**Rotary indexing table for small assembly machines**

**Who and why**
- Builders of dial-type assembly machines need a motor-driven table that turns a dial in eight equal steps and holds it still while the stations work.
- Stationary tooling stands in the middle of the dial, with its cables led up from below.

**Volume, cost, maker**
- 150 a year, at a works cost of up to 7,000 dollars.
- We are a mid-sized machine builder with turning, milling, grinding, gear cutting, sheet metal and welding. Foundries, forges, moulders, heat treaters, platers and component dealers supply us.

**Performance**
- At least 2,300 parts an hour, with the dial still for at least 0.2 s each time.
- Stations repeat within ±0.05 mm at 300 mm radius, with no play at rest.
- Dial and fixtures: up to 250 kg, spread over Ø800.
- Drag from dial supports: up to 350 N m throughout the move.
- Pressing at rest: 20 kN, central and downward.
- Central tooling yields less than 0.05 mm under 200 N sideways at its mounting face.

**Fits to**
- Dial: seat 280 mm above the machine bed, bore Ø170, six M12 on Ø220.
- Central tooling: clamps on Ø75, mounting face at 435 mm, eight M5 on Ø65. Cable passage at least Ø45.
- Switch unit at the left: Ø30 bore, 8 mm key, axis 110 mm above the bed. It takes one even turn per part and negligible power.
- Supply: 230 V three-phase, 60 Hz.

**Limits**
- Plan space 700 × 620 mm, without the supply cable.
- 210 kg at most, ready to run.

**Use**
- Two shifts a day, with chips and coolant on the dial.
- No lubricant may reach the cables.
- The indexing drive can be inspected without lifting the dial.
- The host machine guards all moving parts.

**Design reasoning**

**What the dial asks for**

I start with the motion. A 250 kg dial spread over Ø800 has an inertia of ½ × 250 × 0.4² = 20 kg m². At 2,300 parts an hour a cycle lasts 1.57 s, and 0.2 s of it must be rest. The longer the move, the gentler it is.

An eight-slot Geneva drive is cheap, but it moves for only 135° of each driver turn. Its peak acceleration is about 0.70 ω², or 11 rad/s² at this rate, and its slot needs play. A servo table could move as gently as I like. However, the switch unit wants a shaft that turns evenly once per part, so a servo would need a second drive for it. A cam gives that shaft directly.

I let the cam move the table over 300° and rest it over 60°, with a modified sine law. A four-pole motor at 1,750 rpm through 40:1 gives 43.75 turns a minute: 1.14 s moving and 0.23 s still. Peak acceleration is 5.53 × 0.785 / 1.14² = 3.3 rad/s², or 66 N m for the dial.

Among cams, a barrel cam with rollers parallel to the table axis has no simple way to take up play. I choose a globoidal cam: a tapered rib runs between rollers that stand out radially from a turret. Moving the cam toward the turret wedges the rib between two rollers and removes the play.

**Rollers, rib and centre distance**

The fixed Ø75 column sets the inside. The output shaft is bored Ø80 round it, and its turret is Ø150. Eight bought needle followers, Ø40 × 24, have their middles at radius 85. At rest the rib between two of them is 2 × (85 sin 22.5° − 20 cos 22.5°) = 28 mm thick at that radius.

The groove floor lies 106.5 from the table axis. With 140 between the axes, about 7 mm of steel remains between the groove and the cam's Ø52 bore. At 130 the groove would break into the bore. The cam is Ø136 × 116.

In mid-move the input turns 3.79 times as fast as the table. The gearmotor gives 4.1 N m × 40 × 0.85 = 139 N m, so without cam losses the table gets 527 N m. That is 6.2 kN across a roller at 85 mm. Allowing another 15% for the cam leaves about 450 N m. A 550 W motor would leave about 330, under the 350 asked, so I take 750 W.

The cam is 20MnCr5, ball-milled, carburised and ground on its track. The turret and output shaft are one piece of 42CrMo4, so no joint lies between the follower seats and the bearing journals. The input shaft is C45. Its seals run on renewable hardened rings, which spares the shaft a hardening step.

**Setting three axes that castings scatter**

I don't ask the housing for the last hundredths. The input bearings sit 2 mm off centre in two round covers. Turning these ±7° moves the cam 2 sin 7° = ±0.24 mm to or from the turret. The track is ground for a cam set 0.05 mm from the nominal position toward the turret, which takes up the needles' play and presses each resting roller back by 0.012. Scatter in followers, bearings and track could still leave the loosest station 0.0035 of play. I therefore set the cam at 0.06, which presses each resting roller back by 0.016. Threaded adjusters preload the input bearings and centre the cam sideways. A split shim, nominally 4 mm and ground to suit, brings the rollers level with the cam axis.

**A frame that is also the oil bath**

A solid block of 360 × 440 × 225 would weigh about 257 kg in iron, so the frame must be hollow. At 150 a year a foundry pattern pays, and a welded box would need many fitted rings and bosses. I choose a sand casting in GJL-300 with walls of mostly 12 mm, relieved before machining. The bearing cover and the eccentric covers are cast in the same iron.

Oil stands 90 mm above the base. The cam's lowest point is at 42, so it dips 48 mm and splashes the rollers. The column is sealed into the floor by a static O-ring and rises through the oil like a standpipe. No running seal lies under the shaft, and the cables stay dry.

The upper bearing sits about 100 mm above the oil. It runs in grease, with a seal below and another above, and a relief valve limits the pressure when it is refilled.

Two windows close with flat 6 mm plates. Cost decides this: they are laser-cut and need only a milled O-ring groove and a few holes, where cast covers would need patterns. The rear window gives access to the followers. The shaft is necked to Ø104 above the turret so that a key reaches their set screws.

**Thrust, column and coolant**

The table is a ground C45 disc. Its skirt stands on the cone of a 150 × 210 × 38 taper bearing, so pressing force goes straight through the bearing into the cover, the shim and the housing. I rate it for 28 kN, which leaves room over the 20 asked and the dial's 2.5; the cup's shoulder then sees less than 10 MPa. A 100 × 140 × 25 bearing below is pulled up by a self-locking nut. Both are class P5.

The column is a C45 tube with a 54 mm bore, welded to an S355 flange. Over 412 mm of free length, 200 N bends it 200 × 412³ / (3 × 206,000 × 1.136 × 10⁶) = 0.02 mm. A cap on the table closes to 0.3 mm round it, with two grease-filled grooves above a lip seal.

**Folding the motor into the space**

An in-line reducer and motor of the same size would reach 205 + 105 + 200 = 510 mm to the right of the table axis. With 246 on the left that makes 756, over the 700 allowed. A right-angle hypoid reducer with a hollow shaft turns the motor alongside the housing. I buy it complete, since our own gears would not pay at this volume. An adapter plate joins its bolt pattern to the housing's.

**Order of assembly**

1. Press the lower bearing's cup into the housing. Shrink the cam onto its shaft and pass the unit through a Ø140 side bore, with 2 mm clear all round.
2. Fit the eccentric covers, bearing cups and adjusters.
3. Press the followers into the turret. Add the bearing cover, upper bearing and table, which is dowelled to its own shaft.
4. Lower this unit onto the shim with the cam at rest, two rollers astride the rib.
5. From below, fit the lower bearing's cone, its nut and the column. Add the post seal and cap from above.
6. Set the mesh at 0.06, close the windows, fit the gearmotor, fill and run in.

**Check against the brief**

Two changes aren't yet in the model that follows, and they hold up the release: the cam's setting of 0.06, which it still gives as 0.05, and a grease pipe, named below.

- Rate and rest: met by calculation, 2,625 an hour and 0.23 s.
- Station accuracy: to be tested. Follower seats and grading give ±0.007 mm and the P5 bearings an estimated ±0.0035, at radius 85. That makes ±0.037 at 300.
- No play at rest: not shown. With the cam at 0.05 a pair would have 0.024 of preload. Followers and bearings can take 0.0175 and the track's two flanks 2 × 0.005, so the loosest station could have 0.0035 of play. The setting of 0.06 adds 2 × 0.01 × sin 22.5° = 0.0077 and leaves 0.0042 of preload, but loads the rollers more. A setting 0.005 short leaves only 0.0004, and the bearings' share is an estimate. A deeper setting or closer follower seats must be worked out before release, then tested.
- Dial mass: met by calculation. Its 66 N m falls early and late in the move. With the drag that makes at most 416 N m, where the cam can give about 1,790.
- Drag: met by calculation, about 450 N m at mid-move, where least is available.
- Pressing: 20 kN and the dial's 2.5 stay under the rated 28 kN, to be proved on the first unit.
- Column: 0.02 mm from the tube alone. The flange adds some, so to be tested.
- Interfaces and supply: met. The dial sits at 280 on a Ø170 hub with six M12 on Ø220. The column is Ø75, 435 high, with eight M5 on Ø65. The left shaft is Ø30 with an 8 mm key, at 110. The motor takes 230 V three-phase, and its 1,750 rpm is a four-pole speed at 60 Hz. The cable passage is Ø54, over the 45 asked.
- Plan space: met, about 633 × 556 of the 700 × 620 allowed.
- Mass: specified at 168 kg. My piece-by-piece estimate is 184 with oil. Both are under 210, but the first unit must be weighed.
- Chips, coolant and dry cables: provided for by the cap, seals and standpipe, to be tested.
- Two-shift duty: to be tested, once the life of followers, track and bearings has been worked out under drag and preload.
- Inspection: met, through the rear window for the followers and the front one for the cam, once the oil, which stands 12 and 17 mm above the openings' lower edges, is let down.
- Cost: not costed. Suppliers' prices and our own hours must be added up against the 7,000 dollars before release. The bought gearmotor, bought followers, laser-cut covers and plain C45 input shaft serve it.

Some weak spots stay open. In mid-move a roller far from the line of centres has 0.005 + 0.01 × sin 45° = 0.012 of preload, but one close to that line gains almost nothing from the setting of 0.06 and keeps about 0.005. Against 0.0175 + 0.01 of scatter, the worst pair can still have about 0.01 mm of play there. Leaving out the track's 0.007 of mid-move relief would give a pair 0.014 more preload and close it, but the added roller load has to be worked out first. The cam's setting may fall short by no more than 0.005, which takes 0.0038 of the 0.0042 left at rest. The tightest station at rest carries an estimated 3 kN. The cam track must hold ±0.005, which needs a grinder with unbroken generating motion. Replacement followers must match the set's grade, and replacement output bearings must again be P5. The lower edges of both window plates lie under oil and rely on their O-rings. The upper bearing must be greased slowly, with the table turning, and safe access for this is missed: its nipple lies under the moving dial. So that nobody reaches in there, a fixed pipe must bring the nipple outside the host machine's guard; the pipe's run has to be worked out with the machine's builder.

design.py (build123d, millimetres) builds the pieces and their assembly, and ends with product, the parts list, where each made piece names the folder of its shop programs. Its other words: bodies: what moves as one, the first standing still; joins: how the copies of a body hold; joints: a tree, each at 0 in the pose drawn; after: joints that move first; couples: gears, screws, belts and cables; followers: pushed along until they touch; cables: drawn only; order: each copy with the way it comes from, and how far; show: about six seconds of the product at work; along: threaded on before the wire is fixed; pushed: stays until it is moved on; yearly: how many are made in a year; spec: the ratings, loads, sizes and flows of such a product; drives: what moves each axis; tools: tool points with their payload; unit: two parts of one bought reducer or screw; harnesses: wires and cables with their ends, holds and runs, cut to length; fills: oil, gas, sand, potting or vacuum in a vessel, not drawn; tolerances: datums, sizes and fits that matter, by piece. Part 1 of 4:

FILE: design.py
"""Table-type globoidal cam indexer, 8 stops, 140 between the axes, with a hollow-shaft gearmotor."""

import functools
import math

from build123d import *


# Axes and motion
CENTRES = 140
AXIS_Z = 110
STOPS = 8
STEP = 360 / STOPS
INDEX = 300
DWELL = 360 - INDEX

# Fits and threads
SLIP = 0.03  # off a spigot or key that is pushed home by hand
PRESS = 0.02
TIGHT = {20: 0.035, 30: 0.012, 40: 0.02, 52: 0.035, 100: 0.012, 150: 0.04, 140: 0.035, 210: 0.045}  # interference by diameter: r6 on a follower's stud, m5 under a seal's ring, p5 under the cam, m6 or n6 under a fixed cone, k5 under the one that its nut moves, N7 round a cup
LEAD, EDGE = 1, 0.5  # lead-in chamfer, broken edge
UNDERCUT = (1.2, 0.4, 4)  # DIN 509 E at ground shoulders: radius, depth, width
PITCH = {4: 0.7, 5: 0.8, 6: 1, 8: 1.25, 10: 1.5, 12: 1.75, 14: 2}
CLEAR = {4: 4.5, 5: 5.5, 6: 6.6, 8: 9, 10: 11, 12: 13.5}
COUNTERBORE = {6: (11, 7), 8: (14.5, 8.5), 12: (20, 13)}
CAP_HEAD = {5: (8.5, 4), 6: (10, 5), 8: (13, 6), 10: (16, 8), 12: (18, 10)}  # ISO 4762: head, socket
PORT_D, PORT_PITCH, PORT_DRILL = 16.66, 1.337, 15  # ISO 7-1 Rp3/8
VENT_D = 13.16  # ISO 228 G1/4
TAPPED = {"ring": (14, 21), "lifting": (14, 28), "pad": (14, 21), "side": (12, 21), "bearing cover": (10, 20), "post flange": (8, 17), "plate": (6, 10), "eccentric": (8, 13.5),
          "table": (12, 23), "cap": (6, 10), "post": (5, 10), "sensor": (5, 10), "lock": (5, 10), "grease": (6, 8), "shaft": (6, 16), "puller": (10, 15)}  # blind threads: size, and depth

# Housing
SIDE = 180
FRONT, REAR = -260, 180
DECK_Z, TOP_Z = 217, 225
RING_D = 425
RING_PCD, RING_HOLES = 380, (30, 60, 120, 150, 210, 240, 300, 330)
LIFTING_HOLES = (30, 150, 240, 300)  # these four are tapped deep for M14 swivel hoist rings, with shanks to 27; a fixed eye has no room to turn beside the bearing cover
LIFTING_BOSS_D, LIFTING_BOSS_Z = 32, 181  # in the oil room, under the front pair
FLANGE_Z, LUG_Z, LUG_W = 206, 191, 30
LUG_FALL = 4  # under the rear pair of lifting threads a lug deepens so much toward the wall
FOOT_H = 23
FRONT_WALL, SIDE_WALL, REAR_WALL, BODY_R = -233, 168, 162, 207
BROW_R, BLEND, ROOT = 12, 5, 2.5  # the casting's rounds, large to small
PAD_X, LOW_PAD_Z, HIGH_PAD_Z, BAND_END = 141, 48, 178, -40
PAD_HOLES = (320, 180)
SIDE_HOLES = 160
SHROUD_R, SHROUD_X, SHROUD_NECK, SHROUD_BLEND, RELIEF_R = 105, 175, -235, 8, 101
FOOT_X, FOOT_Y, FOOT_HOLE, FOOT_TOE, FOOT_ROOT = 110, -240, 18, 92, 77
REAR_FOOT = 160  # the rear feet, and those in the side niches
NICHE_R, NICHE_ROOF_R, NICHE_SLOPE = 31, 120, 19
SIDE_NICHE_R, SIDE_NICHE_X, SIDE_NICHE_Z, SIDE_NICHE_SLOPE = 33, 176, 182, 20
PORT_Z, PORT_BOSS_R, PORT_NECK = (25, 195), 21, 28
WALL, RIB, FLOOR_Z, CEILING_Z = 12, 10, 15, 192
CAM_ROOM_X, ROOM_REAR, ROOM_STEP = 128, 147, -33
TOP_BOSS_D = 398
LOW_BOSS_D, LOW_BOSS_Z, FLOOR_BOSS_D, FLOOR_BOSS_Z = 176, 80, 220, 44
GUSSETS, GUSSET_R, WALL_RIB = (30, 60, 120, 150), 142, (85, 138)  # the gussets' angles and reach; the wall ribs' y and inner x
OIL_WAY = (30, 12, 31)  # width, height and middle of the way out from under the lower bearing
SOLE_RELIEF, SOLE_X, SOLE_Y, SOLE_D = 3, 145, (-205, 140), 240  # the base bears on its rim and round the post only
DRAIN_DEEP = 14
FACE_EDGE = 0.4  # the chamfer round the machined faces

# Flat covers: width, height, height of the middle
PLATE_T, PLATE_EDGE, WINDOW_EDGE = 6, 11, 21
PLATE_GROOVE, PLATE_GROOVE_EDGE = (3, 1.5), 17.5  # a cover seats metal to metal, with an O-ring in its back: the groove's width and depth, and its middle from the edge
FRONT_COVER, FRONT_SEAT = (150, 132, 118), -238.5
REAR_COVER, REAR_SEAT = (240, 128, 121), 165.5
GLASS_Z, GLASS_D, GLASS_WINDOW, GLASS_LEAD = 90, 32, 21, 0.4
REFLECTOR_DEEP, REFLECTOR_PCD, REFLECTOR_HOLE = 6, 16, 4
NAMEPLATE, NAMEPLATE_Z, NAMEPLATE_PINS = (99, 55, 0.8), 137, (93, 49)
PIN_HOLE = (2, 4.2)
VENT_Z, VENT_H = 153, 7.5
TUBE_D, TUBE_BORE, TUBE_REACH = 12, 9, 119
FITTING_H, FITTING_STOP, FITTING_THREAD, FITTING_HEXAGON = 26, 3, (-8, 4), (9, 19)  # from the port's face; the hexagon turns clear of the front cover

# Taper roller bearings, ISO 355: bore, outside, width, cone width, cup width
INPUT_BEARING = (40, 80, 19.75, 18, 16)  # 30208
UPPER_BEARING = (150, 210, 38, 38, 30)  # 32930 in class P5, as its cone's run-out shifts the followers
LOWER_BEARING = (100, 140, 25, 25, 20)  # 32920 in class P5
INPUT_CUP_X, UPPER_CUP_Z, LOWER_CUP_Z = 149, 191, 72  # backs of the cups
# Lip seals to DIN 3760, the two large ones in a narrow trade width: shaft, bore, width. Each runs on a land of 50 HRC or more.
INPUT_SEAL = (35, 52, 7)
TABLE_SEAL = (190, 220, 12)
GREASE_SEAL = (150, 180, 12)  # form A, with its one lip toward the grease and its back on a shoulder
POST_SEAL = (75, 95, 10)  # packed with grease between its lips
# Slotted nuts, DIN 981: thread, pitch, outside, face, width, slot width, slot depth; tab washers, DIN 5406: outside, thickness, tabs, inner tab width and depth
CAM_NUT, CAM_WASHER = (50, 1.5, 70, 61, 11, 6, 2.5), (74, 1.25, 13, 6, 2.5)
OUTPUT_NUT = (100, 2, 130, 120, 20, 10, 4)  # it locks itself, and takes the KM20 socket, 142.5 across, from below
# Keys, DIN 6885: width, height, length, depth in the shaft, depth in the hub
CAM_KEY = (16, 10, 63, 6, 4.3)
END_KEY = (8, 7, 70, 4, 3.3)
FREE_KEY = (8, 7, 63, 4, 3.3)
KEYWAY_R = 0.5  # in the cam
# O-rings: bore, cord
COVER_RING, FLANGE_RING, ECCENTRIC_RING, ADJUSTER_RING = (255, 3), (145, 3), (135, 3), (75, 3)
RING_GROOVE_W, COVER_RING_Z, FLANGE_RING_Z, ECCENTRIC_RING_Z, ADJUSTER_RING_Z = 4, -12, 18, -8, -22  # the grooves' width, and their middles on their pieces
FRONT_RING, REAR_RING = (125, 2), (180, 2)  # under the flat covers

# Output bearing cover
SHIM_T, SHIM_GAP = 4, 3
COVER_Z = TOP_Z + SHIM_T
COVER_D, COVER_T, COVER_H, COVER_RIM_D, COVER_PCD = 330, 16, 21, 272, 300
COVER_PAD, COVER_SLOPE = (52, 26), 25  # the screw pads' width at the rim and at the edge
COVER_SPIGOT_D, COVER_SPIGOT_L, COVER_NECK_D, COVER_NECK_L, CUP_SHOULDER = 260, 24, 236, 55, 7
NECK_CHAMFER = 3  # on the cover, over the cam
SEAL_BOSS_D, SEAL_BOSS_L = 200, 59  # under the neck and clear of the cam, for the grease seal's shoulder
# The upper bearing stands far over the oil and runs in NLGI 1 grease, pumped in while the table turns. It enters under the bearing, rises between the rollers
# and leaves by a relief valve, so that the grease seal bears 0.45 bar and the table seal 0.3, of the 0.5 that they may.
GREASE_AT, OUTLET_AT, GREASE_SLOPE = 110, 70, 5  # round the cover's rim, and downward
GREASE_WAY, OUTLET_WAY, OUTLET_THREAD = (5, 55), (7, 63), (8, 1, 8)  # the drillings' diameter and depth; the valve's thread, pitch and depth
RISER_R, RISER_L = 111, 58  # the drilling behind the cup, from the neck's end, where it is plugged
GREASE_SLOT, GREASE_SLOT_Z = (32, 4, 98), UPPER_CUP_Z - 3  # from there under the cup: its cutter's diameter and width, the radius of its middle, and its floor
CAGE_ROOM = 7  # the 32930's cage stands out behind its cup, and wants so much room there
GREASE_SEAL_Z, GREASE_SHOULDER = UPPER_CUP_Z - CAGE_ROOM, 5

# Table, hub cap and output shaft
TABLE_D, TABLE_UNDER_Z, TABLE_TOP_Z, TABLE_PCD, TABLE_TURN = 275, 252, 280, 220, 45
HUB_D, HUB_TOP_Z = 170, 300
CAP_D, CAP_T, CAP_PCD, CAP_JACK = 169.5, 15, 152, 30
CAP_PILOT = 3
CAP_MOUTH, CAP_BORE = 3, 75.6  # under a shallow mouth the cap closes in on the post, and keeps chips and coolant off the post seal
CAP_GROOVE, CAP_GROOVES_Z = (82, 4), (-1, 5)  # two grooves packed with grease shut that gap and feed the seal's lips: diameter, width, and where each begins
OUTPUT_BORE = 80
TABLE_Z = UPPER_CUP_Z + UPPER_BEARING[2]
PILOT_D, PILOT_L, JOINT_PCD, JOINT_TURN = 96, 8, 122, 30
SEAL_LEAD = (3.5, 10)  # DIN 3760: the cone on the shaft's top that opens the grease seal's lip, a side and along
SKIRT_LEAD = (3.5, 8)  # and the one on the table's skirt, for the table seal's lips
SKIRT_UNDERCUT = (0.6, 0.3, 2.5)  # short, so that the dust lip stays on the land
JOINT_Z, JOINT_RECESS_D = 242, 152  # the table seats on the shaft's top, and its skirt backs the bearing's cone
DOWEL_D, DOWEL_OVER, DOWEL_L = 10, 0.01, 70  # m6, and so long that the hub cap shuts them in
DOWEL_DEEP, DOWEL_SPARE, DOWEL_GRIP = 16, 2, 24  # in the shaft and in the table; the holes are finished through both at once, with the two bolted together
DOWELS_AT, DOWEL_ACCESS = (0, 175), 14.5  # uneven, so that the pair goes together one way only; the way down for the wheel and the puller
TURRET_D, TURRET_H, TURRET_FLAT, SHAFT_END_Z = 150, 48, 72, 25
NECK_D, NECK_R, NECK_TOP_Z = 104, 4, 173  # over the turret: room for a key on the followers' set screws, from the rear window
ROLLER_D, ROLLER_W, ROLLER_PITCH_R, RACE_D, STUD_D, STUD_L, SET_SCREW_R = 40, 24, 85, 28, 20, 26, 61
NEEDLES, NEEDLE_D, NEEDLE_PLAY = 25, 3, 0.005  # a roller moves so far off its stud's axis
SEAT_POSITION = 0.012  # of the followers' seats, which are jig-ground from the journals; with one graded set of followers a pair's span varies by 0.014 each way, of 0.024 of preload
OUTPUT_RELIEF = (97, 5)  # of the thread
# Along the output shaft, from the plane of the rollers
SHAFT_END, SHAFT_RELIEF, LOWER_SEAT_END, NECK_END, UPPER_SEAT_END, SHAFT_TOP = (
    z - AXIS_Z for z in (SHAFT_END_Z, LOWER_CUP_Z - LOWER_BEARING[2] - 1, LOWER_CUP_Z + 2, NECK_TOP_Z, JOINT_Z - SEAL_LEAD[1], JOINT_Z))

# Post
POST_D, POST_BORE, POST_TOP_Z, POST_PCD = 75, 54, 435, 65
POST_Z, POST_STEP_D, POST_TIGHT, WELD_BEVEL = 1, 72, 0.07, 3
POST_L = POST_TOP_Z - POST_Z
POST_SEAL_Z = HUB_TOP_Z - CAP_PILOT - 0.5  # the seal's top
POST_FLANGE_D, POST_FLANGE_T, POST_FLANGE_PCD, POST_SPIGOT_D, POST_SPIGOT_L = 200, 14, 178, 150, 8

# Cam and input shaft
CAM_D, CAM_W, CAM_BORE, CAM_THROAT, CAM_HUB_D = 136, 116, 52, 76.5, 96
GROOVE_TOP, GROOVE_FLOOR, GROOVE_WRAP = 66, 106.5, 840  # along a roller's axis, and degrees round the cam
GROOVE_FILLET, ROOT_SLOPES = 8.5, (0, 15, 30, 45, 60, 72, 81, 86, 90)  # the root takes a ball mill of 16; degrees round its fillet, from flank to floor
CAM_SET = 0.05  # the eccentric covers bring the cam so far toward the turret, which takes up the needles' play and preloads the mesh
PRELOAD, MID_RELIEF = 0.012, 0.007  # once set, each roller is pressed back so far in the dwell, by about 1.2 kN, and by so much less in mid-index
CREST_EASE = (2, 0.3)  # toward the rib's crest a flank curves away: over what height, and how far
BEARS = (2, 47)  # a roller bears between these angles from the line of centres, so that one always bears on either side of it
TRACK_PROFILE, TRACK_RA = 0.005, 0.4  # the bearing flanks are ground to their profile within so much each way, from the bore and the collar's face
FLANK_RELIEF, RELIEF_RAMP = 0.08, 4  # beyond them the flank eases off by so much within so many degrees
RIB_END, RIB_END_R, RIB_END_DEEP = (58, 220), 22, 28  # the cuts that end the rib: start from the middle of the index and sweep, radius, depth
END_D, FREE_END_X, DRIVE_END_X, SEAL_LAND_X = 30, 246, 300, 175
SEAL_RING = (END_D, INPUT_SEAL[0], SEAL_LAND_X - INPUT_CUP_X)  # the input seals run on hardened inner rings, which can be renewed: bore, outside, width
KEYWAY_X, DRIVE_KEY_X, KEY_TURN = 180, 255, -35
CAM_SEAT_X, THREAD_X, SHAFT_BODY_D, COLLAR_D, COLLAR_X = 54, 75, 47, 62, 66  # the cam is shrunk on against the collar, with its nut on the other side
CENTRE_D = 8.5  # the mouth of the 60 degree centres; behind each lies a thread for an end screw

# Eccentric covers and bearing adjusters
ECCENTRIC = 2  # the swing of the slots moves the cam 0.24 to and from the turret
ECCENTRIC_X, RECESS_D = 152, 189
ECCENTRIC_D, ECCENTRIC_T, ECCENTRIC_BOSS_D, ECCENTRIC_H, ECCENTRIC_PCD, SLOT_SWING = 186, 12, 140, 22, 166, 7
SIDE_BORE, ECCENTRIC_SPIGOT_L, ECCENTRIC_MOUTH, ADJUSTER_RELIEF = 140, 24, (86, 3), (90.5, 4)
ADJUSTER_BORE, ADJUSTER_NOSE_D = 44, INPUT_BEARING[1] - 0.1
JACK_AT, TURNING_AT, TURNING_HOLE = 114, 124, 8  # pairs of jacking threads and of spanner holes in the flange
SENSOR_PCD, LOCK_R = 116, 51
CLAMP_D, CLAMP_T, CLAMP_SINK = 16, 5, 11.2  # sunk for ISO 10642 M5
CLAMP_HEEL, CLAMP_RISE = 6, 1.5  # from the screw to the heel, and the heel's height
ADJUSTER_D, ADJUSTER_PITCH, ADJUSTER_THREAD_L, PIN_PCD, PIN_D, SEAL_SUNK = 90, 2, 12, 71, 7, 3
ADJUSTER_X = ECCENTRIC_X + ECCENTRIC_H + CLAMP_RISE
ADJUSTER_L = ADJUSTER_X - INPUT_CUP_X

# Adapter plate and reducer, from the input axis
ADAPTER_T, ADAPTER_FRONT, ADAPTER_REAR, ADAPTER_H, ADAPTER_R = 25, -97, 117, 190, 10
REDUCER_X = SIDE + ADAPTER_T
REDUCER_L, REDUCER_H, REDUCER_W, REDUCER_SEAM, REDUCER_MID = 184, 136, 105, 89, 24
REDUCER_CORNER, REDUCER_BELLY = 12, 52
FLUTE_R, FLUTE_END, FLUTE_SLOPE, FLUTE_BLEND = 8, 75, 25, 7
REDUCER_BOLTS, REDUCER_SCREWS, NOTCH_W, NOTCH_DEEP = (160, 112), (132, 124), 11, 6
REDUCER_PILOT_D, REDUCER_PILOT_L, REDUCER_WALL, QUILL_D = 90, 3, 7, 45
GUARD_D, GUARD_RIM_D, GUARD_H = 85, 105, 25
LAYSHAFT = (62.5, -18)
HELICAL_RATIO, HELICAL_TEETH, HELICAL_MODULE, WHEEL_X, WHEEL_W = 4, 16, 1.5, 28, 24
HYPOID_RATIO, HYPOID_TEETH, HYPOID_MODULE, HYPOID_HELIX, PINION_TIP = 10, 5, 1.1, -60, 15
CROWN_D, CROWN_X, CROWN_T, CROWN_HUB, CROWN_TOOTH = 72, 67, 9, 28, 2.6
CROWN_SPIRAL, CROWN_LANDS = ((27, 4.1), (31.5, 7.6), (35.8, 12.1)), (5.4, 1.2)  # radius and angle along a tooth; its degrees at root and tip
BACKLASH = 0.1  # of the module, off each tooth
WHEEL_SEAT, WHEEL_KEY, CROWN_SEAT, CROWN_KEY = 48, (14, 9, 25, 5.5, 3.8), 18, (6, 6, 14, 3.5, 2.8)
QUILL_BEARING, LAY_BEARING, MOTOR_BEARING = (45, 75, 16), (15, 35, 11), (17, 40, 12)
QUILL_BEARING_X, LAY_BEARING_X, QUILL_SEAL, MOTOR_SEAL = (8, 81), (10, 84), (45, 62, 8), (17, 30, 7)
MOTOR_SEAL_FREE = (MOTOR_SEAL[0] - 1.2, MOTOR_SEAL[1] + 0.3, MOTOR_SEAL[2])  # with the interference of its lip and its jacket

# Motor, along its axis from its joint with the reducer
MOTOR_X, MOTOR_Y = 265, -2
BELL_D, BELL_L, BELL_NECK_D = 144, 19, 134
MOTOR_D, MOTOR_L, CROWN_PAD = 146, 143, (76, 26)  # the smooth crown, a step over the top fins: radius, half width
FIN_R, FIN_T, FIN_CORNER, FIN_FROM, FIN_TO, FIN_HEIGHTS = 80.5, 2.2, 2.5, 21, 137, (6, 13.5, 21, 28.5, 35.5, 48, 55, 62, 69)
COWL_R, COWL_FLAT, COWL_FROM, COWL_KNEE, COWL_END, COWL_END_R, COWL_SCREW_AT = 84, 80, 142, 178, 200, 60, 162
DOME_R, DOME_STEP, DOME_CORNER = 78, 3, 14  # behind its knee the cowl steps down to a round dome
BOX_X, BOX_DEEP, BOX_FROM, BOX_TO, BOX_H, BOX_RIM_TO, BOX_SLOPE = 80, 40, 61, 135, 83, 145, 22
BOX_CORNER, BOX_EDGE = 10, 6
BOX_SCREW, GLAND_X, GLAND_H = (-21, 137), 99, 30
STATOR_D, ROTOR_D, STACK_FROM, STACK_TO, SHIELD_TO, MOTOR_BEARING_AT = 132, 80, 42, 112, 168, (-14, 152)
AIR_GAP, SLOTS, SLOT, HEAD_L, BARS, BAR, END_RING = 0.3, 24, (48, 13, 6), 25, 22, (34, 10, 4), 9  # slots and bars: middle radius, depth, width
SHIELD_T, SHIELD_DOME, MOTOR_SPIGOT, TIE_PCD, TIE_L, PRELOAD_WASHER = 7, 112, 4, 123, 160, (33.2, 39.6, 1)
FAN_FROM, FAN_TO, FAN_HUB, FAN_FLAT = 172, 193, 28, 7
ROTOR_SEAT, MOTOR_SHAFT_TO = 22, 196
FAN_CLIP, FAN_GROOVE = (1, 2.3, 3.8, 3.4, 1.7), (16.2, 1.1)  # DIN 471 for 17: thickness, back, lug height and width, plier hole; its groove
LEAD_D, LEAD_AT, LEAD_WAY = 2.4, 120, (36, 8)  # the winding's three leads, and their way into the terminal box
TERMINAL_AT, TERMINAL_PITCH, TERMINAL_H, BLOCK_W, SHEET_T = 76, 14, 14, 16, 1.2
CABLE_D = 11
CABLE_COIL = ((352, 188, 90), (330, 232, 52), (315, 298, 27), (275, 342, 19), (215, 365, 10), (149, 350, 6), (114, 298, 6), (117, 250, 6), (155, 207, 6), (225, 198, 6),
              (280, 240, 6), (293, 291, 6), (277, 348, 6), (230, 389, 6), (176, 392, 6), (118, 355, 6), (98, 297, 6))
CABLE_END = (98, 235, 6)

UP = (Align.CENTER, Align.CENTER, Align.MIN)
DOWN = (Align.CENTER, Align.CENTER, Align.MAX)
ALONG_X, ALONG_Y = (0, 90, 0), (-90, 0, 0)


def polar(radius, angle):
    return radius * math.cos(math.radians(angle)), radius * math.sin(math.radians(angle))


def on_side(side, x, drop=0):
    """On the input axis at the left (-1) or right (1): z points outward and y up."""
    return Location(Plane((side * x, -CENTRES, AXIS_Z - drop), (0, side, 0), (side, 0, 0)))


def on_end(y, z):
    """On the middle of the front or rear face: z points outward and y up."""
    way = math.copysign(1, y)
    return Location(Plane((0, y, z), (-way, 0, 0), (0, way, 0)))


def circle_of(pcd, count, start=0):
    return [Rot(0, 0, start + 360 * k / count) * Pos(pcd / 2, 0, 0) for k in range(count)]


def corners(across, up):
    return [Pos(i * across / 2, j * up / 2, 0) for j in (1, -1) for i in (-1, 1)]


def cover_screws(cover):
    across, up = (size - 2 * PLATE_EDGE for size in cover[:2])
    return corners(across, up) + ([Pos(0, up / 2, 0), Pos(0, -up / 2, 0)] if cover == REAR_COVER else [])


def drilled(d, depth):
    """The tap drill goes three pitches past a blind thread, and from M14 two."""
    return depth + (3 if d < 14 else 2) * PITCH[d]


@functools.cache
def tapped(d, depth):
    """A blind tapped hole down from z = 0: countersink, thread, and the tap drill with its point."""
    core, floor = (d - PITCH[d]) / 2, drilled(d, depth)
    with BuildPart() as hole:
        with BuildSketch(Plane.XZ):
            Polygon((0, 0), (sunk(d), 0), (d / 2, d / 2 - sunk(d)), (d / 2, -depth), (core, -depth), (core, -floor), (0, -floor - 0.6 * core), align=None)
        revolve(axis=Axis.Z)
    return hole.part


def tap(places, name):
    return [place * tapped(*TAPPED[name]) for place in places]


def sunk(d):
    """The radius of the countersink at the mouth of a thread."""
    return d / 2 + PITCH[d] / 4


def undercut(radius, z, way, sizes=UNDERCUT):
    """A ground seat's run-out, from its shoulder at z along the seat."""
    _, deep, wide = sizes
    return [(radius - deep, z), (radius - deep, z + way * (wide - 1.5)), (radius, z + way * wide)]


def cone_seat(bearing):
    return (bearing[0] + TIGHT[bearing[0]]) / 2


def cup_seat(bearing):
    return (bearing[1] - TIGHT[bearing[1]]) / 2


def groove_d(ring):
    """The floor of an O-ring's groove, which stretches it a little."""
    return ring[0] + 0.2


def ring_groove(ring, z):
    """The groove for an O-ring in a spigot, with its middle at z."""
    with BuildPart() as groove:
        with Locations((0, 0, z)):
            Cylinder(ring[0] / 2 + ring[1], RING_GROOVE_W)
            Cylinder(groove_d(ring) / 2, RING_GROOVE_W, mode=Mode.SUBTRACT)
    return groove.part


def rims(part, *circles):
    """The round edges of a turned piece, each named by its diameter and height."""
    return [e for e in part.edges().filter_by(GeomType.CIRCLE) if any(abs(2 * e.radius - d) < 0.2 and abs(e.arc_center.Z - z) < 0.01 for d, z in circles)]


def seams(part, select=Select.NEW):
    """The edges that the last feature left, from left to right."""
    return part.edges(select).sort_by(lambda e: [round(v, 2) for v in e.center()])


# ---------------------------------------------------------------- housing

@functools.cache
def foot_niche(grow=0):
    """The round niche over the right front foot, with its sloping roof."""
    with BuildPart() as niche:
        with BuildSketch(Plane.XY.offset(FOOT_H - 2 * grow)):
            with Locations((FOOT_X, FOOT_Y - NICHE_R)):
                SlotCenterToCenter(2 * NICHE_R, 2 * (NICHE_R + grow), rotation=90)
        extrude(amount=AXIS_Z + 2 * grow)
        fillet(niche.edges().group_by(Axis.Z)[0], BLEND)
        with Locations(Pos(0, FRONT_WALL, AXIS_Z + 2) * Pos(0, *polar(NICHE_ROOF_R, NICHE_SLOPE))):
            Cylinder(NICHE_ROOF_R - grow, 2 * SIDE, rotation=(0, -90, 0), mode=Mode.SUBTRACT)
        fillet([e for e in seams(niche) if e.geom_type != GeomType.LINE], 2 * BLEND)
    return niche.part


def side_niche():
    """The round niche in the right wall, over a foot abreast of the output axis."""
    with BuildPart() as niche:
        with Locations((SIDE_NICHE_X, 0, FOOT_H)):
            Cylinder(SIDE_NICHE_R, TOP_Z, align=UP)
        split(bisect_by=Plane((SIDE_WALL, 0, SIDE_NICHE_Z)).rotated((0, -SIDE_NICHE_SLOPE, 0)), keep=Keep.BOTTOM)
        fillet(niche.edges().sort_by(Axis.Z)[-1], 2 * BLEND)
        fillet(niche.edges().sort_by(Axis.Z)[0], ROOT)
    return niche.part


def body_plan(inset=0, rear=REAR_WALL, front=-CENTRES):
    """The turret's end of the housing seen from above: a round, flat at both sides and behind."""
    with BuildSketch() as plan:
        Circle(BODY_R - inset)
        Rectangle(2 * BODY_R, BODY_R, align=(Align.CENTER, Align.MAX))
        with Locations((0, front)):
            Rectangle(2 * (SIDE_WALL - inset), rear - front, align=(Align.CENTER, Align.MIN), mode=Mode.INTERSECT)
        fillet(plan.vertices(), BROW_R)
    return plan.sketch


def turret_case():
    """The walls round the turret, between the base flange and the top ring."""
    with BuildPart() as waist:
        with BuildSketch(Plane.XY.offset(FOOT_H)):
            Circle(RING_D)
            add(body_plan(), mode=Mode.SUBTRACT)
        extrude(amount=FLANGE_Z - FOOT_H)
        fillet([e for face in waist.faces().filter_by(Plane.XY) for e in face.inner_wires()[0].edges()], 3)
        for angle in RING_HOLES[:4]:  # lugs under the four rear holes of the top ring
            x, y = polar(RING_PCD / 2, angle)
            sideways = abs(x) > abs(y)
            face = Plane((0, y + 2, TOP_Z), (0, x, 0), (x, 0, 0)) if sideways else Plane((x, 0, TOP_Z), (-1, 0, 0), (0, 1, 0))
            fall = LUG_FALL if angle in LIFTING_HOLES else 0
            with BuildSketch(face.offset(SIDE + WALL)) as lug:
                Rectangle(LUG_W, TOP_Z - LUG_Z - fall, align=(Align.CENTER, Align.MAX))
                fillet(lug.vertices().group_by(Axis.Y)[0], BLEND)
            extrude(amount=-LUG_W - WALL, dir=(WALL * face.z_dir + (0, 0, fall)).normalized(), mode=Mode.SUBTRACT)
            fillet([e for e in seams(waist) if face.to_local_coords(e.center()).Z < SIDE], ROOT)
    with BuildPart() as case:
        with Locations((0, 0, TOP_Z)):
            Cylinder(RING_D / 2, TOP_Z - AXIS_Z, align=DOWN)
        with BuildSketch():  # rear feet
            RectangleRounded(2 * SIDE, 2 * REAR, REAR - REAR_FOOT)
        extrude(amount=AXIS_Z)
        add(waist.part, mode=Mode.SUBTRACT)
    return case.part


def window_pad():
    """The raised seat of the front cover with its two port bosses."""
    width, height, middle = FRONT_COVER
    with BuildSketch(Plane.XZ.offset(-FRONT_SEAT)) as outline:
        with Locations((0, middle)):
            RectangleRounded(width + 2, height + 2, BLEND)
        with Locations(*[(0, z) for z in PORT_Z]):
            Circle(PORT_BOSS_R)
        for z, neck in zip(PORT_Z, (PORT_NECK, 2 * PORT_BOSS_R)):
            with Locations((0, (z + middle) / 2)):
                Rectangle(neck, abs(z - middle))
        fillet([v for v in outline.vertices() if abs(v.X) < width / 4 and round(v.Y) not in PORT_Z], BLEND)
    return outline.sketch


def cam_case():
    """The front of the housing: deck, corner pads, feet and the two shrouds."""
    with BuildPart() as brow:  # the room between the shrouds and the upper pads, round the deck's front edge
        with BuildSketch(Plane.YZ) as section:
            low, top = LOW_PAD_Z + 2 * WALL, DECK_Z + 0.2
            Polygon((FRONT - WALL, low), (FRONT_WALL, low), (FRONT_WALL, top), (-CENTRES, top), (-CENTRES, POST_TOP_Z), (FRONT - WALL, POST_TOP_Z), align=None)
            fillet(section.vertices().sort_by_distance((FRONT_WALL, DECK_Z))[0], BROW_R)
        extrude(amount=PAD_X, both=True)
        fillet([e for face in brow.faces().filter_by(Plane.YZ) for e in face.edges()], SHROUD_BLEND)
    with BuildPart() as case:
        with BuildSketch(Plane.YZ) as bands:
            for low, high in ((0, LOW_PAD_Z), (HIGH_PAD_Z, DECK_Z)):
                with Locations((FRONT, low)):
                    Rectangle(BAND_END - FRONT, high - low, align=Align.MIN)
        extrude(amount=SIDE, both=True)
        with BuildSketch(Plane.YZ) as shrouds:
            add(bands.sketch_local)
            with Locations((-CENTRES, AXIS_Z)):
                Circle(SHROUD_R)
                Rectangle(-CENTRES - SHROUD_NECK, HIGH_PAD_Z - AXIS_Z, align=(Align.MAX, Align.MIN))
            fillet(shrouds.vertices().sort_by_distance((SHROUD_NECK, AXIS_Z))[0], 4 * BLEND)
            fillet([v for v in shrouds.vertices() if FRONT < v.X < BAND_END and round(v.Y) in (LOW_PAD_Z, HIGH_PAD_Z)], BLEND)
        extrude(amount=SHROUD_X, both=True)
        add(brow.part, mode=Mode.SUBTRACT)
        with Locations((0, FRONT_WALL, FOOT_H)):  # the wall between the niches
            Box(2 * FOOT_X, NICHE_R, AXIS_Z, align=(Align.CENTER, Align.MIN, Align.MIN))
            Box(2 * FOOT_X, NICHE_R, AXIS_Z, align=(Align.CENTER, Align.MAX, Align.MIN), mode=Mode.SUBTRACT)
        with BuildSketch() as gap:  # between the feet
            Polygon((FOOT_TOE, FRONT), (FOOT_ROOT, FRONT_WALL), (-FOOT_ROOT, FRONT_WALL), (-FOOT_TOE, FRONT), align=None)
            fillet(gap.vertices().group_by(Axis.Y)[-1], BLEND)
        extrude(amount=FOOT_H, mode=Mode.SUBTRACT)
        extrude(window_pad(), -2 * WALL)
        fillet([e for e in seams(case, Select.LAST) if all(v.Y > FRONT_SEAT + 1 and abs(v.X) < FOOT_TOE for v in e.vertices())], 3)
        add([foot_niche(), foot_niche().mirror(Plane.YZ)], mode=Mode.SUBTRACT)
        fillet([case.edges().filter_by(Axis.Y).sort_by_distance((side * PAD_X, FRONT, LOW_PAD_Z))[0] for side in (1, -1)], ROOT)  # runs on up each shroud's crest
    return case.part


def ring_blend():
    """The fillet from the top ring down to the deck."""
    with BuildPart() as blend:
        with BuildSketch(Plane.XZ):
            with Locations((RING_D / 2, DECK_Z)):
                Rectangle(2 * BLEND, 2 * BLEND)
            with Locations((RING_D / 2 + BLEND, DECK_Z + BLEND)):
                Circle(BLEND, mode=Mode.SUBTRACT)
        revolve(axis=-Axis.Z, revolution_arc=180)
    return blend.part


def lower_boss():
    """The boss of the lower bearing with its gussets, on a piece of floor"""
    with BuildPart() as boss:
        with BuildSketch(Plane.XZ) as section:
            knee = FLOOR_BOSS_Z + (FLOOR_BOSS_D - LOW_BOSS_D) / 4
            Polygon((0, 0), (GUSSET_R + 4, 0), (GUSSET_R + 4, FLOOR_Z), (FLOOR_BOSS_D / 2 + 1, FLOOR_Z), (FLOOR_BOSS_D / 2, FLOOR_BOSS_Z), (LOW_BOSS_D / 2 + 1, knee),
                    (LOW_BOSS_D / 2, LOW_BOSS_Z), (0, LOW_BOSS_Z), align=None)
            fillet([v for v in section.vertices() if 0 < v.X < GUSSET_R], BLEND)
        revolve(axis=Axis.Z)
        with BuildSketch(Plane.XZ):
            Polygon((0, 0), (GUSSET_R, 0), (GUSSET_R, FLOOR_Z + RIB), (LOW_BOSS_D / 2 - BLEND, LOW_BOSS_Z - BLEND), align=None)
        gusset = extrude(amount=RIB / 2, both=True, mode=Mode.PRIVATE)
        with Locations(*[Rot(0, 0, angle) for angle in GUSSETS]):
            add(gusset.fillet(3, gusset.edges().filter_by_position(Axis.Z, 1, LOW_BOSS_Z)))
        fillet(seams(boss).filter_by_position(Axis.Z, 1, LOW_BOSS_Z), ROOT)
    return boss.part


def lifting_boss():
    """Hangs from the deck round a lifting thread"""
    with BuildPart() as boss:
        Cone(LIFTING_BOSS_D / 2, LIFTING_BOSS_D / 2 + 2, DECK_Z - LIFTING_BOSS_Z, align=UP)
        fillet(boss.edges().filter_by(GeomType.CIRCLE).sort_by(Axis.Z)[0], BLEND)
    return boss.part


def room_plan():
    waist = SIDE_NICHE_X - SIDE_NICHE_R - RIB
    with BuildSketch() as plan:
        add(body_plan(WALL, ROOM_REAR, 0))
        with Locations((SIDE_NICHE_X, 0), (-SIDE_NICHE_X, 0)):  # behind the side niches
            Circle(SIDE_NICHE_R + RIB, mode=Mode.SUBTRACT)
        side = [(CAM_ROOM_X, FRONT_WALL + WALL), (CAM_ROOM_X, ROOM_STEP), (waist, ROOM_STEP / 2), (waist, 0)]
        Polygon(*side, *[(-x, y) for x, y in reversed(side)], align=None)
        fillet([v for v in plan.vertices() if v.Y < -1], BROW_R)
        with Locations((WALL_RIB[1] + RIB * 2, WALL_RIB[0]), (-WALL_RIB[1] - RIB * 2, WALL_RIB[0])):
            SlotOverall(4 * RIB, RIB, mode=Mode.SUBTRACT)
        fillet([v for v in plan.vertices() if abs(v.X) > SIDE_WALL - WALL - 1 and v.Y < WALL_RIB[0] + RIB], BLEND + 2)
    return plan.sketch


@functools.cache
def oil_room():
    """The cored inside of the housing"""
    with BuildPart() as room:
        with BuildSketch(Plane.XY.offset(FLOOR_Z)):
            add(room_plan())
        extrude(amount=DECK_Z - WALL - FLOOR_Z)
        with Locations((0, 0, CEILING_Z)):  # under the top ring
            Cone(TOP_BOSS_D / 2, TOP_BOSS_D / 2 + WALL, 2 * WALL, align=UP, mode=Mode.SUBTRACT)
        fillet([e for e in room.edges() if e.bounding_box().size.Z < 2 * WALL], BLEND)
        with Locations(*[(*polar(RING_PCD / 2, angle), LIFTING_BOSS_Z) for angle in LIFTING_HOLES[2:]]):
            add(lifting_boss(), mode=Mode.SUBTRACT)
        fillet(seams(room), ROOT)
        hump = foot_niche(WALL - 2)
        add([hump, hump.mirror(Plane.YZ)], mode=Mode.SUBTRACT)
        fillet(seams(room), ROOT)
        add(lower_boss(), mode=Mode.SUBTRACT)
        with Locations(on_side(1, 0, ECCENTRIC)):  # the cam's way in
            Cylinder(SIDE_BORE / 2 + 2, CAM_ROOM_X)
    return room.part


def shroud_relief():
    """The step by which a shroud lies under the machined bands."""
    with BuildPart() as relief:
        Cylinder(RELIEF_R, WALL, align=UP)
        fillet(relief.edges().sort_by(Axis.Z)[0], ROOT)
    return relief.part


def sole_relief(stock=0):
    """The cast hollow under the base"""
    with BuildPart() as relief:
        with BuildSketch(Plane.XY.offset(SOLE_RELIEF)):
            with Locations((0, SOLE_Y[0])):
                RectangleRounded(2 * SOLE_X, SOLE_Y[1] - SOLE_Y[0], 2 * WALL, align=(Align.CENTER, Align.MIN))
            Circle(SOLE_D / 2, mode=Mode.SUBTRACT)
        extrude(amount=-SOLE_RELIEF - stock - 1, taper=-30)
        fillet(relief.faces().sort_by(Axis.Z)[-1].edges(), BLEND)
    return relief.part


@functools.cache
def housing_outside():
    """The solid outer form of the casting, at its finished size."""
    with BuildPart() as casting:
        add(turret_case())
        add(ring_blend())
        with Locations((0, FRONT, 0)):
            Box(2 * SIDE, REAR - FRONT, TOP_Z, align=(Align.CENTER, Align.MIN, Align.MIN), mode=Mode.INTERSECT)
        add(cam_case())
        fillet([e for e in seams(casting) if SIDE_WALL - 1 < abs(e.center().X) < SIDE - 1 and FOOT_H - 1 < e.center().Z < FLANGE_Z + 1 and e.center().Y > BAND_END - 2 * WALL], ROOT)
        with BuildSketch(Plane(on_end(REAR_SEAT, REAR_COVER[2]))):
            RectangleRounded(*REAR_COVER[:2], BLEND)
        extrude(amount=-WALL)
        fillet([e for e in seams(casting) if abs(e.center().Y - REAR_WALL) < 0.01], ROOT)
        with Locations(on_end(REAR, PORT_Z[0])):  # drain boss
            Cylinder(PORT_BOSS_R, REAR - ROOM_REAR, align=DOWN)
        fillet([e for e in seams(casting) if e.center().Y < REAR - 1], ROOT)
        add([side_niche(), side_niche().mirror(Plane.YZ)], mode=Mode.SUBTRACT)
        with Locations(*[on_side(side, SHROUD_X) for side in (1, -1)]):
            add(shroud_relief(), mode=Mode.SUBTRACT)
        add(sole_relief(), mode=Mode.SUBTRACT)
    return casting.part


def cored_ways(depth):
    """The two windows, to that depth outside their seats, and the oil's way out from under the lower bearing"""
    with BuildPart() as ways:
        for cover, seat in ((FRONT_COVER, FRONT_SEAT), (REAR_COVER, REAR_SEAT)):
            with BuildSketch(Plane(on_end(seat, cover[2])).offset(depth)):
                RectangleRounded(cover[0] - 2 * WINDOW_EDGE, cover[1] - 2 * WINDOW_EDGE, BROW_R)
            extrude(amount=-2 * WALL - depth)
        with BuildSketch(Plane(on_end(SOLE_D / 2, OIL_WAY[2]))):
            SlotOverall(*OIL_WAY[:2])
        extrude(amount=-SOLE_D / 2)
    return ways.part


# The bores on the output axis, from below: diameter, and the height where each ends
POST_SEAT_Z, TOP_BORE_L = POST_Z + POST_FLANGE_T, TOP_Z - CEILING_Z + BLEND
LOWER_BORES = [(POST_FLANGE_D + 2, POST_SEAT_Z), (POST_SPIGOT_D, LOWER_CUP_Z - LOWER_BEARING[4] - LEAD), (2 * cup_seat(LOWER_BEARING), LOWER_CUP_Z), (LOWER_BEARING[1] - 10, LOW_BOSS_Z)]


def foot_holes():
    return [Pos(side * x, y, 0) for side in (1, -1) for x, y in ((FOOT_X, FOOT_Y), (REAR_FOOT, 0), (REAR_FOOT, REAR_FOOT))]


def rear_foot_mouths():
    """The upper ends of the two foot holes that lie in the open; the others are sheltered in niches."""
    return [Pos(side * REAR_FOOT, REAR_FOOT, FOOT_H) for side in (1, -1)]


def housing_threads():
    """The blind threads, face by face, each with z out of its hole."""
    return [("ring", [Pos(*polar(RING_PCD / 2, angle), TOP_Z) for angle in RING_HOLES if angle not in LIFTING_HOLES]),
            ("lifting", [Pos(*polar(RING_PCD / 2, angle), TOP_Z) for angle in LIFTING_HOLES]),
            ("bearing cover", [Pos(0, 0, TOP_Z) * p for p in cover_bolts()]),
            ("post flange", [Pos(0, 0, POST_SEAT_Z) * p * Rot(180, 0, 0) for p in flange_screws()]),
            ("pad", [on_end(FRONT, AXIS_Z) * p for p in corners(*PAD_HOLES)]),
            *[("plate", [on_end(seat, cover[2]) * p for p in cover_screws(cover)]) for cover, seat in ((FRONT_COVER, FRONT_SEAT), (REAR_COVER, REAR_SEAT))],
            ("side", [on_side(1, SIDE) * p for p in adapter_screws()]),
            *[("eccentric", [on_side(side, ECCENTRIC_X, ECCENTRIC) * p for p in eccentric_screws()]) for side in (1, -1)]]


# The machined faces of the outside: which way they look, and how far out they lie
OUTER_FACES = [((1, 0, 0), SIDE), ((-1, 0, 0), SIDE), ((0, -1, 0), -FRONT), ((0, 1, 0), REAR), ((0, 0, 1), TOP_Z), ((0, 0, -1), 0)]
COVER_SEATS = [((0, -1, 0), -FRONT_SEAT), ((0, 1, 0), REAR_SEAT)]


def faces_at(part, way, out):
    return [f for f in part.faces().filter_by(GeomType.PLANE) if f.normal_at().dot(Vector(way)) > 0.999 and abs(f.center().dot(Vector(way)) - out) < 0.01]

def make_housing():
    with BuildPart() as housing:
        add(housing_outside())
        chamfer([e for plane in OUTER_FACES + COVER_SEATS for face in faces_at(housing, *plane) for e in face.outer_wire().edges()], FACE_EDGE)
        add([oil_room(), cored_ways(0)], mode=Mode.SUBTRACT)
        for d, z in LOWER_BORES:
            Cylinder(d / 2, z, align=UP, mode=Mode.SUBTRACT)
        Cone(LOWER_BORES[0][0] / 2 + FACE_EDGE, LOWER_BORES[0][0] / 2, FACE_EDGE, align=UP, mode=Mode.SUBTRACT)
        for (_, z), (d, _) in zip(LOWER_BORES, LOWER_BORES[1:3]):
            with Locations((0, 0, z)):
                Cone(d / 2 + LEAD, d / 2, LEAD, align=UP, mode=Mode.SUBTRACT)
        with Locations((0, 0, TOP_Z)):
            CounterSinkHole(COVER_SPIGOT_D / 2, COVER_SPIGOT_D / 2 + LEAD, TOP_BORE_L, 90)
        with Locations(*[on_side(side, ECCENTRIC_X, ECCENTRIC) for side in (1, -1)]):
            Cylinder(RECESS_D / 2, SIDE - ECCENTRIC_X, align=UP, mode=Mode.SUBTRACT)
            CounterSinkHole(SIDE_BORE / 2, SIDE_BORE / 2 + LEAD, ECCENTRIC_X, 90)
        with Locations(*[on_side(side, SHROUD_X, ECCENTRIC) for side in (1, -1)]):
            Cone(RECESS_D / 2, RECESS_D / 2 + FACE_EDGE, FACE_EDGE, align=DOWN, mode=Mode.SUBTRACT)
        with Locations(*[on_end(FRONT_SEAT, z) for z in PORT_Z]):
            Cylinder(PORT_D / 2, 2 * WALL, align=DOWN, mode=Mode.SUBTRACT)
        with Locations(on_end(REAR, PORT_Z[0])):  # drain
            CounterBoreHole(PORT_DRILL / 2, PORT_D / 2, DRAIN_DEEP, REAR - ROOM_REAR + BLEND)
        with Locations(*foot_holes()):
            Cylinder(FOOT_HOLE / 2, FOOT_H + 1, align=UP, mode=Mode.SUBTRACT)
            Cone(FOOT_HOLE / 2 + EDGE, FOOT_HOLE / 2, EDGE, align=UP, mode=Mode.SUBTRACT)
        with Locations(*rear_foot_mouths()):
            Cone(FOOT_HOLE / 2, FOOT_HOLE / 2 + EDGE, EDGE, align=DOWN, mode=Mode.SUBTRACT)
        add([hole for name, places in housing_threads() for hole in tap(places, name)], mode=Mode.SUBTRACT)
    return housing.part


# ---------------------------------------------------------------- flat covers

def cover_outline(cover):
    with BuildSketch() as outline:
        RectangleRounded(*cover[:2], 3)
        with Locations(*cover_screws(cover)):
            Circle(CLEAR[6] / 2, mode=Mode.SUBTRACT)
    return outline.sketch


def groove_plan(cover, grow=0):
    """What the middle of a cover's groove encloses, all round its window"""
    inset = PLATE_GROOVE_EDGE - grow
    with BuildSketch() as plan:
        RectangleRounded(cover[0] - 2 * inset, cover[1] - 2 * inset, BROW_R + WINDOW_EDGE - inset)
    return plan.face()


def cover_plate(cover):
    width, depth = PLATE_GROOVE
    with BuildPart() as plate:
        extrude(cover_outline(cover), PLATE_T)
        with BuildSketch():  # the O-ring's groove
            add(groove_plan(cover, width / 2))
            add(groove_plan(cover, -width / 2), mode=Mode.SUBTRACT)
        extrude(amount=depth, mode=Mode.SUBTRACT)
    return plate.part


def make_front_cover():
    with BuildPart() as cover:
        add(cover_plate(FRONT_COVER))
        with Locations((0, GLASS_Z - FRONT_COVER[2], PLATE_T)):
            CounterSinkHole(GLASS_D / 2, GLASS_D / 2 + GLASS_LEAD, counter_sink_angle=90)
        with Locations(*[Pos(0, NAMEPLATE_Z - FRONT_COVER[2], PLATE_T) * p for p in corners(*NAMEPLATE_PINS)]):
            Hole(PIN_HOLE[0] / 2, PIN_HOLE[1])
    return cover.part


def make_rear_cover():
    with BuildPart() as cover:
        add(cover_plate(REAR_COVER))
        with Locations((0, VENT_Z - REAR_COVER[2], PLATE_T)):
            Hole(VENT_D / 2)
    return cover.part


def make_nameplate():
    with BuildPart() as plate:
        with BuildSketch():
            RectangleRounded(*NAMEPLATE[:2], 1)
            with Locations(*corners(*NAMEPLATE_PINS)):
                Circle(1.2, mode=Mode.SUBTRACT)
        extrude(amount=NAMEPLATE[2])
    return plate.part


def adapter_screws():
    return corners(SIDE_HOLES, SIDE_HOLES)


def adapter_outline():
    with BuildSketch() as outline:
        with Locations((ADAPTER_FRONT, 0)):
            RectangleRounded(ADAPTER_REAR - ADAPTER_FRONT, ADAPTER_H, ADAPTER_R, align=(Align.MIN, Align.CENTER))
        Circle(REDUCER_PILOT_D / 2, mode=Mode.SUBTRACT)
    return outline.sketch


def make_adapter_plate():
    with BuildPart() as plate:
        extrude(adapter_outline(), ADAPTER_T)
        chamfer([e for face in plate.faces().filter_by(Plane.XY) for e in face.edges()], EDGE)
        with Locations(*[Pos(0, 0, ADAPTER_T) * p for p in adapter_screws()]):
            CounterBoreHole(CLEAR[12] / 2, COUNTERBORE[12][0] / 2, COUNTERBORE[12][1])
        with Locations(*reducer_places(REDUCER_BOLTS, ADAPTER_T)):
            CounterSinkHole(10 / 2, sunk(10), counter_sink_angle=90)
    return plate.part


# ---------------------------------------------------------------- output

def cover_crown(top):
    """The cast top of the bearing cover's flange, untrimmed: a rim that runs out into four screw pads."""
    root, tip = COVER_RIM_D / 2 - BLEND, COVER_D / 2 + 2 * BLEND
    with BuildPart() as crown:
        Cylinder(tip + 2 * BLEND, COVER_T, align=UP)
        with BuildSketch(Plane.XY.offset(COVER_T)) as plan:
            Circle(COVER_RIM_D / 2 + 2)
            with PolarLocations(0, 4, 45):
                Polygon((root, -COVER_PAD[0] / 2), (tip, -COVER_PAD[1] / 2), (tip, COVER_PAD[1] / 2), (root, COVER_PAD[0] / 2), align=None)
            fillet(plan.vertices(), 2 * BLEND)
        extrude(amount=top - COVER_T, taper=COVER_SLOPE)
        fillet(crown.faces().filter_by(Plane.XY).sort_by(Axis.Z)[1].inner_wires()[0].edges(), BLEND)
    return crown.part


def cover_rim(part):
    """The upper edge of the turned rim, which runs over the four pads."""
    return [e for e in part.edges() if all(abs(math.hypot(v.X, v.Y) - COVER_D / 2) < 0.01 and v.Z > COVER_T - EDGE for v in e.vertices())]


def cover_jacks():
    return circle_of(COVER_PCD, 2, 90)


def cover_bolts():
    return circle_of(COVER_PCD, 4, 45)


GREASE_PORT, OUTLET_PORT = (Rot(0, 0, angle) * Pos(COVER_D / 2, 0, COVER_T / 2) * Rot(0, 90 - GREASE_SLOPE, 0) for angle in (GREASE_AT, OUTLET_AT))
RISER_PORT = Pos(*polar(RISER_R, GREASE_AT), -COVER_NECK_L) * Rot(180, 0, 0)


def make_bearing_cover():
    spigot_r, cup_r, seal_r = (COVER_SPIGOT_D - SLIP) / 2, cup_seat(UPPER_BEARING), TABLE_SEAL[1] / 2
    cup_z, seal_z = UPPER_CUP_Z - COVER_Z, COVER_H - TABLE_SEAL[2] - LEAD
    grease_r, grease_z = GREASE_SEAL[1] / 2, GREASE_SEAL_Z - COVER_Z
    lip_r, lip_z = grease_r - GREASE_SHOULDER, grease_z - GREASE_SEAL[2]
    with BuildPart() as cover:
        with BuildSketch(Plane.XZ) as section:
            Polygon((COVER_D / 2, 0), (COVER_D / 2, COVER_H), (seal_r, COVER_H), (seal_r, seal_z), (cup_r, seal_z), (cup_r, cup_z), (cup_r - CUP_SHOULDER, cup_z),
                    (cup_r - CUP_SHOULDER, grease_z), (grease_r, grease_z), (grease_r, lip_z), (lip_r, lip_z), (lip_r, -SEAL_BOSS_L), (SEAL_BOSS_D / 2, -SEAL_BOSS_L),
                    (SEAL_BOSS_D / 2, -COVER_NECK_L), (COVER_NECK_D / 2, -COVER_NECK_L), (COVER_NECK_D / 2, -COVER_SPIGOT_L), (spigot_r, -COVER_SPIGOT_L), (spigot_r, 0), align=None)
            fillet(section.vertices().sort_by_distance((COVER_NECK_D / 2, -COVER_SPIGOT_L))[0], BLEND - 1)
        revolve(axis=Axis.Z)
        chamfer(rims(cover, (2 * spigot_r, -COVER_SPIGOT_L), (2 * seal_r, COVER_H), (2 * cup_r, seal_z), (2 * grease_r, grease_z)), LEAD)
        chamfer(rims(cover, (COVER_NECK_D, -COVER_NECK_L)), NECK_CHAMFER)
        chamfer(rims(cover, (COVER_D, 0), (SEAL_BOSS_D, -SEAL_BOSS_L), (2 * lip_r, -SEAL_BOSS_L)), EDGE)
        add(Cylinder(COVER_D / 2 + 1, COVER_H, align=UP, mode=Mode.PRIVATE) - cover_crown(COVER_H + 1), mode=Mode.SUBTRACT)
        chamfer(cover_rim(cover), EDGE)
        add(ring_groove(COVER_RING, COVER_RING_Z), mode=Mode.SUBTRACT)
        with Locations(*cover_bolts()):
            Hole(CLEAR[10] / 2)
        with Locations(*cover_jacks()):  # M10 for jacking screws
            Hole(10 / 2)
        for port, depth in ((GREASE_PORT, GREASE_WAY[1]), (RISER_PORT, RISER_L)):  # the grease's way in
            with Locations(port):
                CounterBoreHole(GREASE_WAY[0] / 2, TAPPED["grease"][0] / 2, TAPPED["grease"][1], depth)
                with Locations((0, 0, -depth)):
                    Cone(0, GREASE_WAY[0] / 2, 0.3 * GREASE_WAY[0], align=DOWN, mode=Mode.SUBTRACT)
        with Locations((*polar(GREASE_SLOT[2], GREASE_AT), GREASE_SLOT_Z - COVER_Z)):
            Cylinder(GREASE_SLOT[0] / 2, GREASE_SLOT[1], align=UP, mode=Mode.SUBTRACT)
        with Locations(OUTLET_PORT):  # and its way out
            CounterBoreHole(OUTLET_WAY[0] / 2, OUTLET_THREAD[0] / 2, OUTLET_THREAD[2], OUTLET_WAY[1])
    return cover.part


def make_cover_shim():
    """Half of the ring that is ground to bring the rollers level with the cam's axis."""
    with BuildPart() as shim:
        with BuildSketch():
            Circle(COVER_D / 2 - 0.5)
            Circle(COVER_SPIGOT_D / 2 + 2, mode=Mode.SUBTRACT)
            with Locations(*cover_bolts()):
                Circle(CLEAR[10] / 2, mode=Mode.SUBTRACT)
            with Locations((SHIM_GAP / 2, 0)):
                Rectangle(COVER_D, COVER_D, align=(Align.MIN, Align.CENTER), mode=Mode.INTERSECT)
        extrude(amount=SHIM_T)
    return shim.part


def follower_seats():
    """On the turret's flats, z outward and x down. At a station two rollers straddle the line to the cam."""
    return [place * Rot(*ALONG_X) for place in circle_of(2 * TURRET_FLAT, STOPS, -90 - STEP / 2)]


def joint_screws():
    """Between table and output shaft, as they lie on the table."""
    return circle_of(JOINT_PCD, 6, JOINT_TURN)


def joint_dowels():
    return [Rot(0, 0, angle) * Pos(JOINT_PCD / 2, 0, 0) for angle in DOWELS_AT]


def set_screws():
    """On the turret's underside, from where their holes are drilled and tapped; the screws go in from above."""
    return [Pos(0, 0, -TURRET_H / 2) * p for p in circle_of(2 * SET_SCREW_R, STOPS, STEP / 2)]
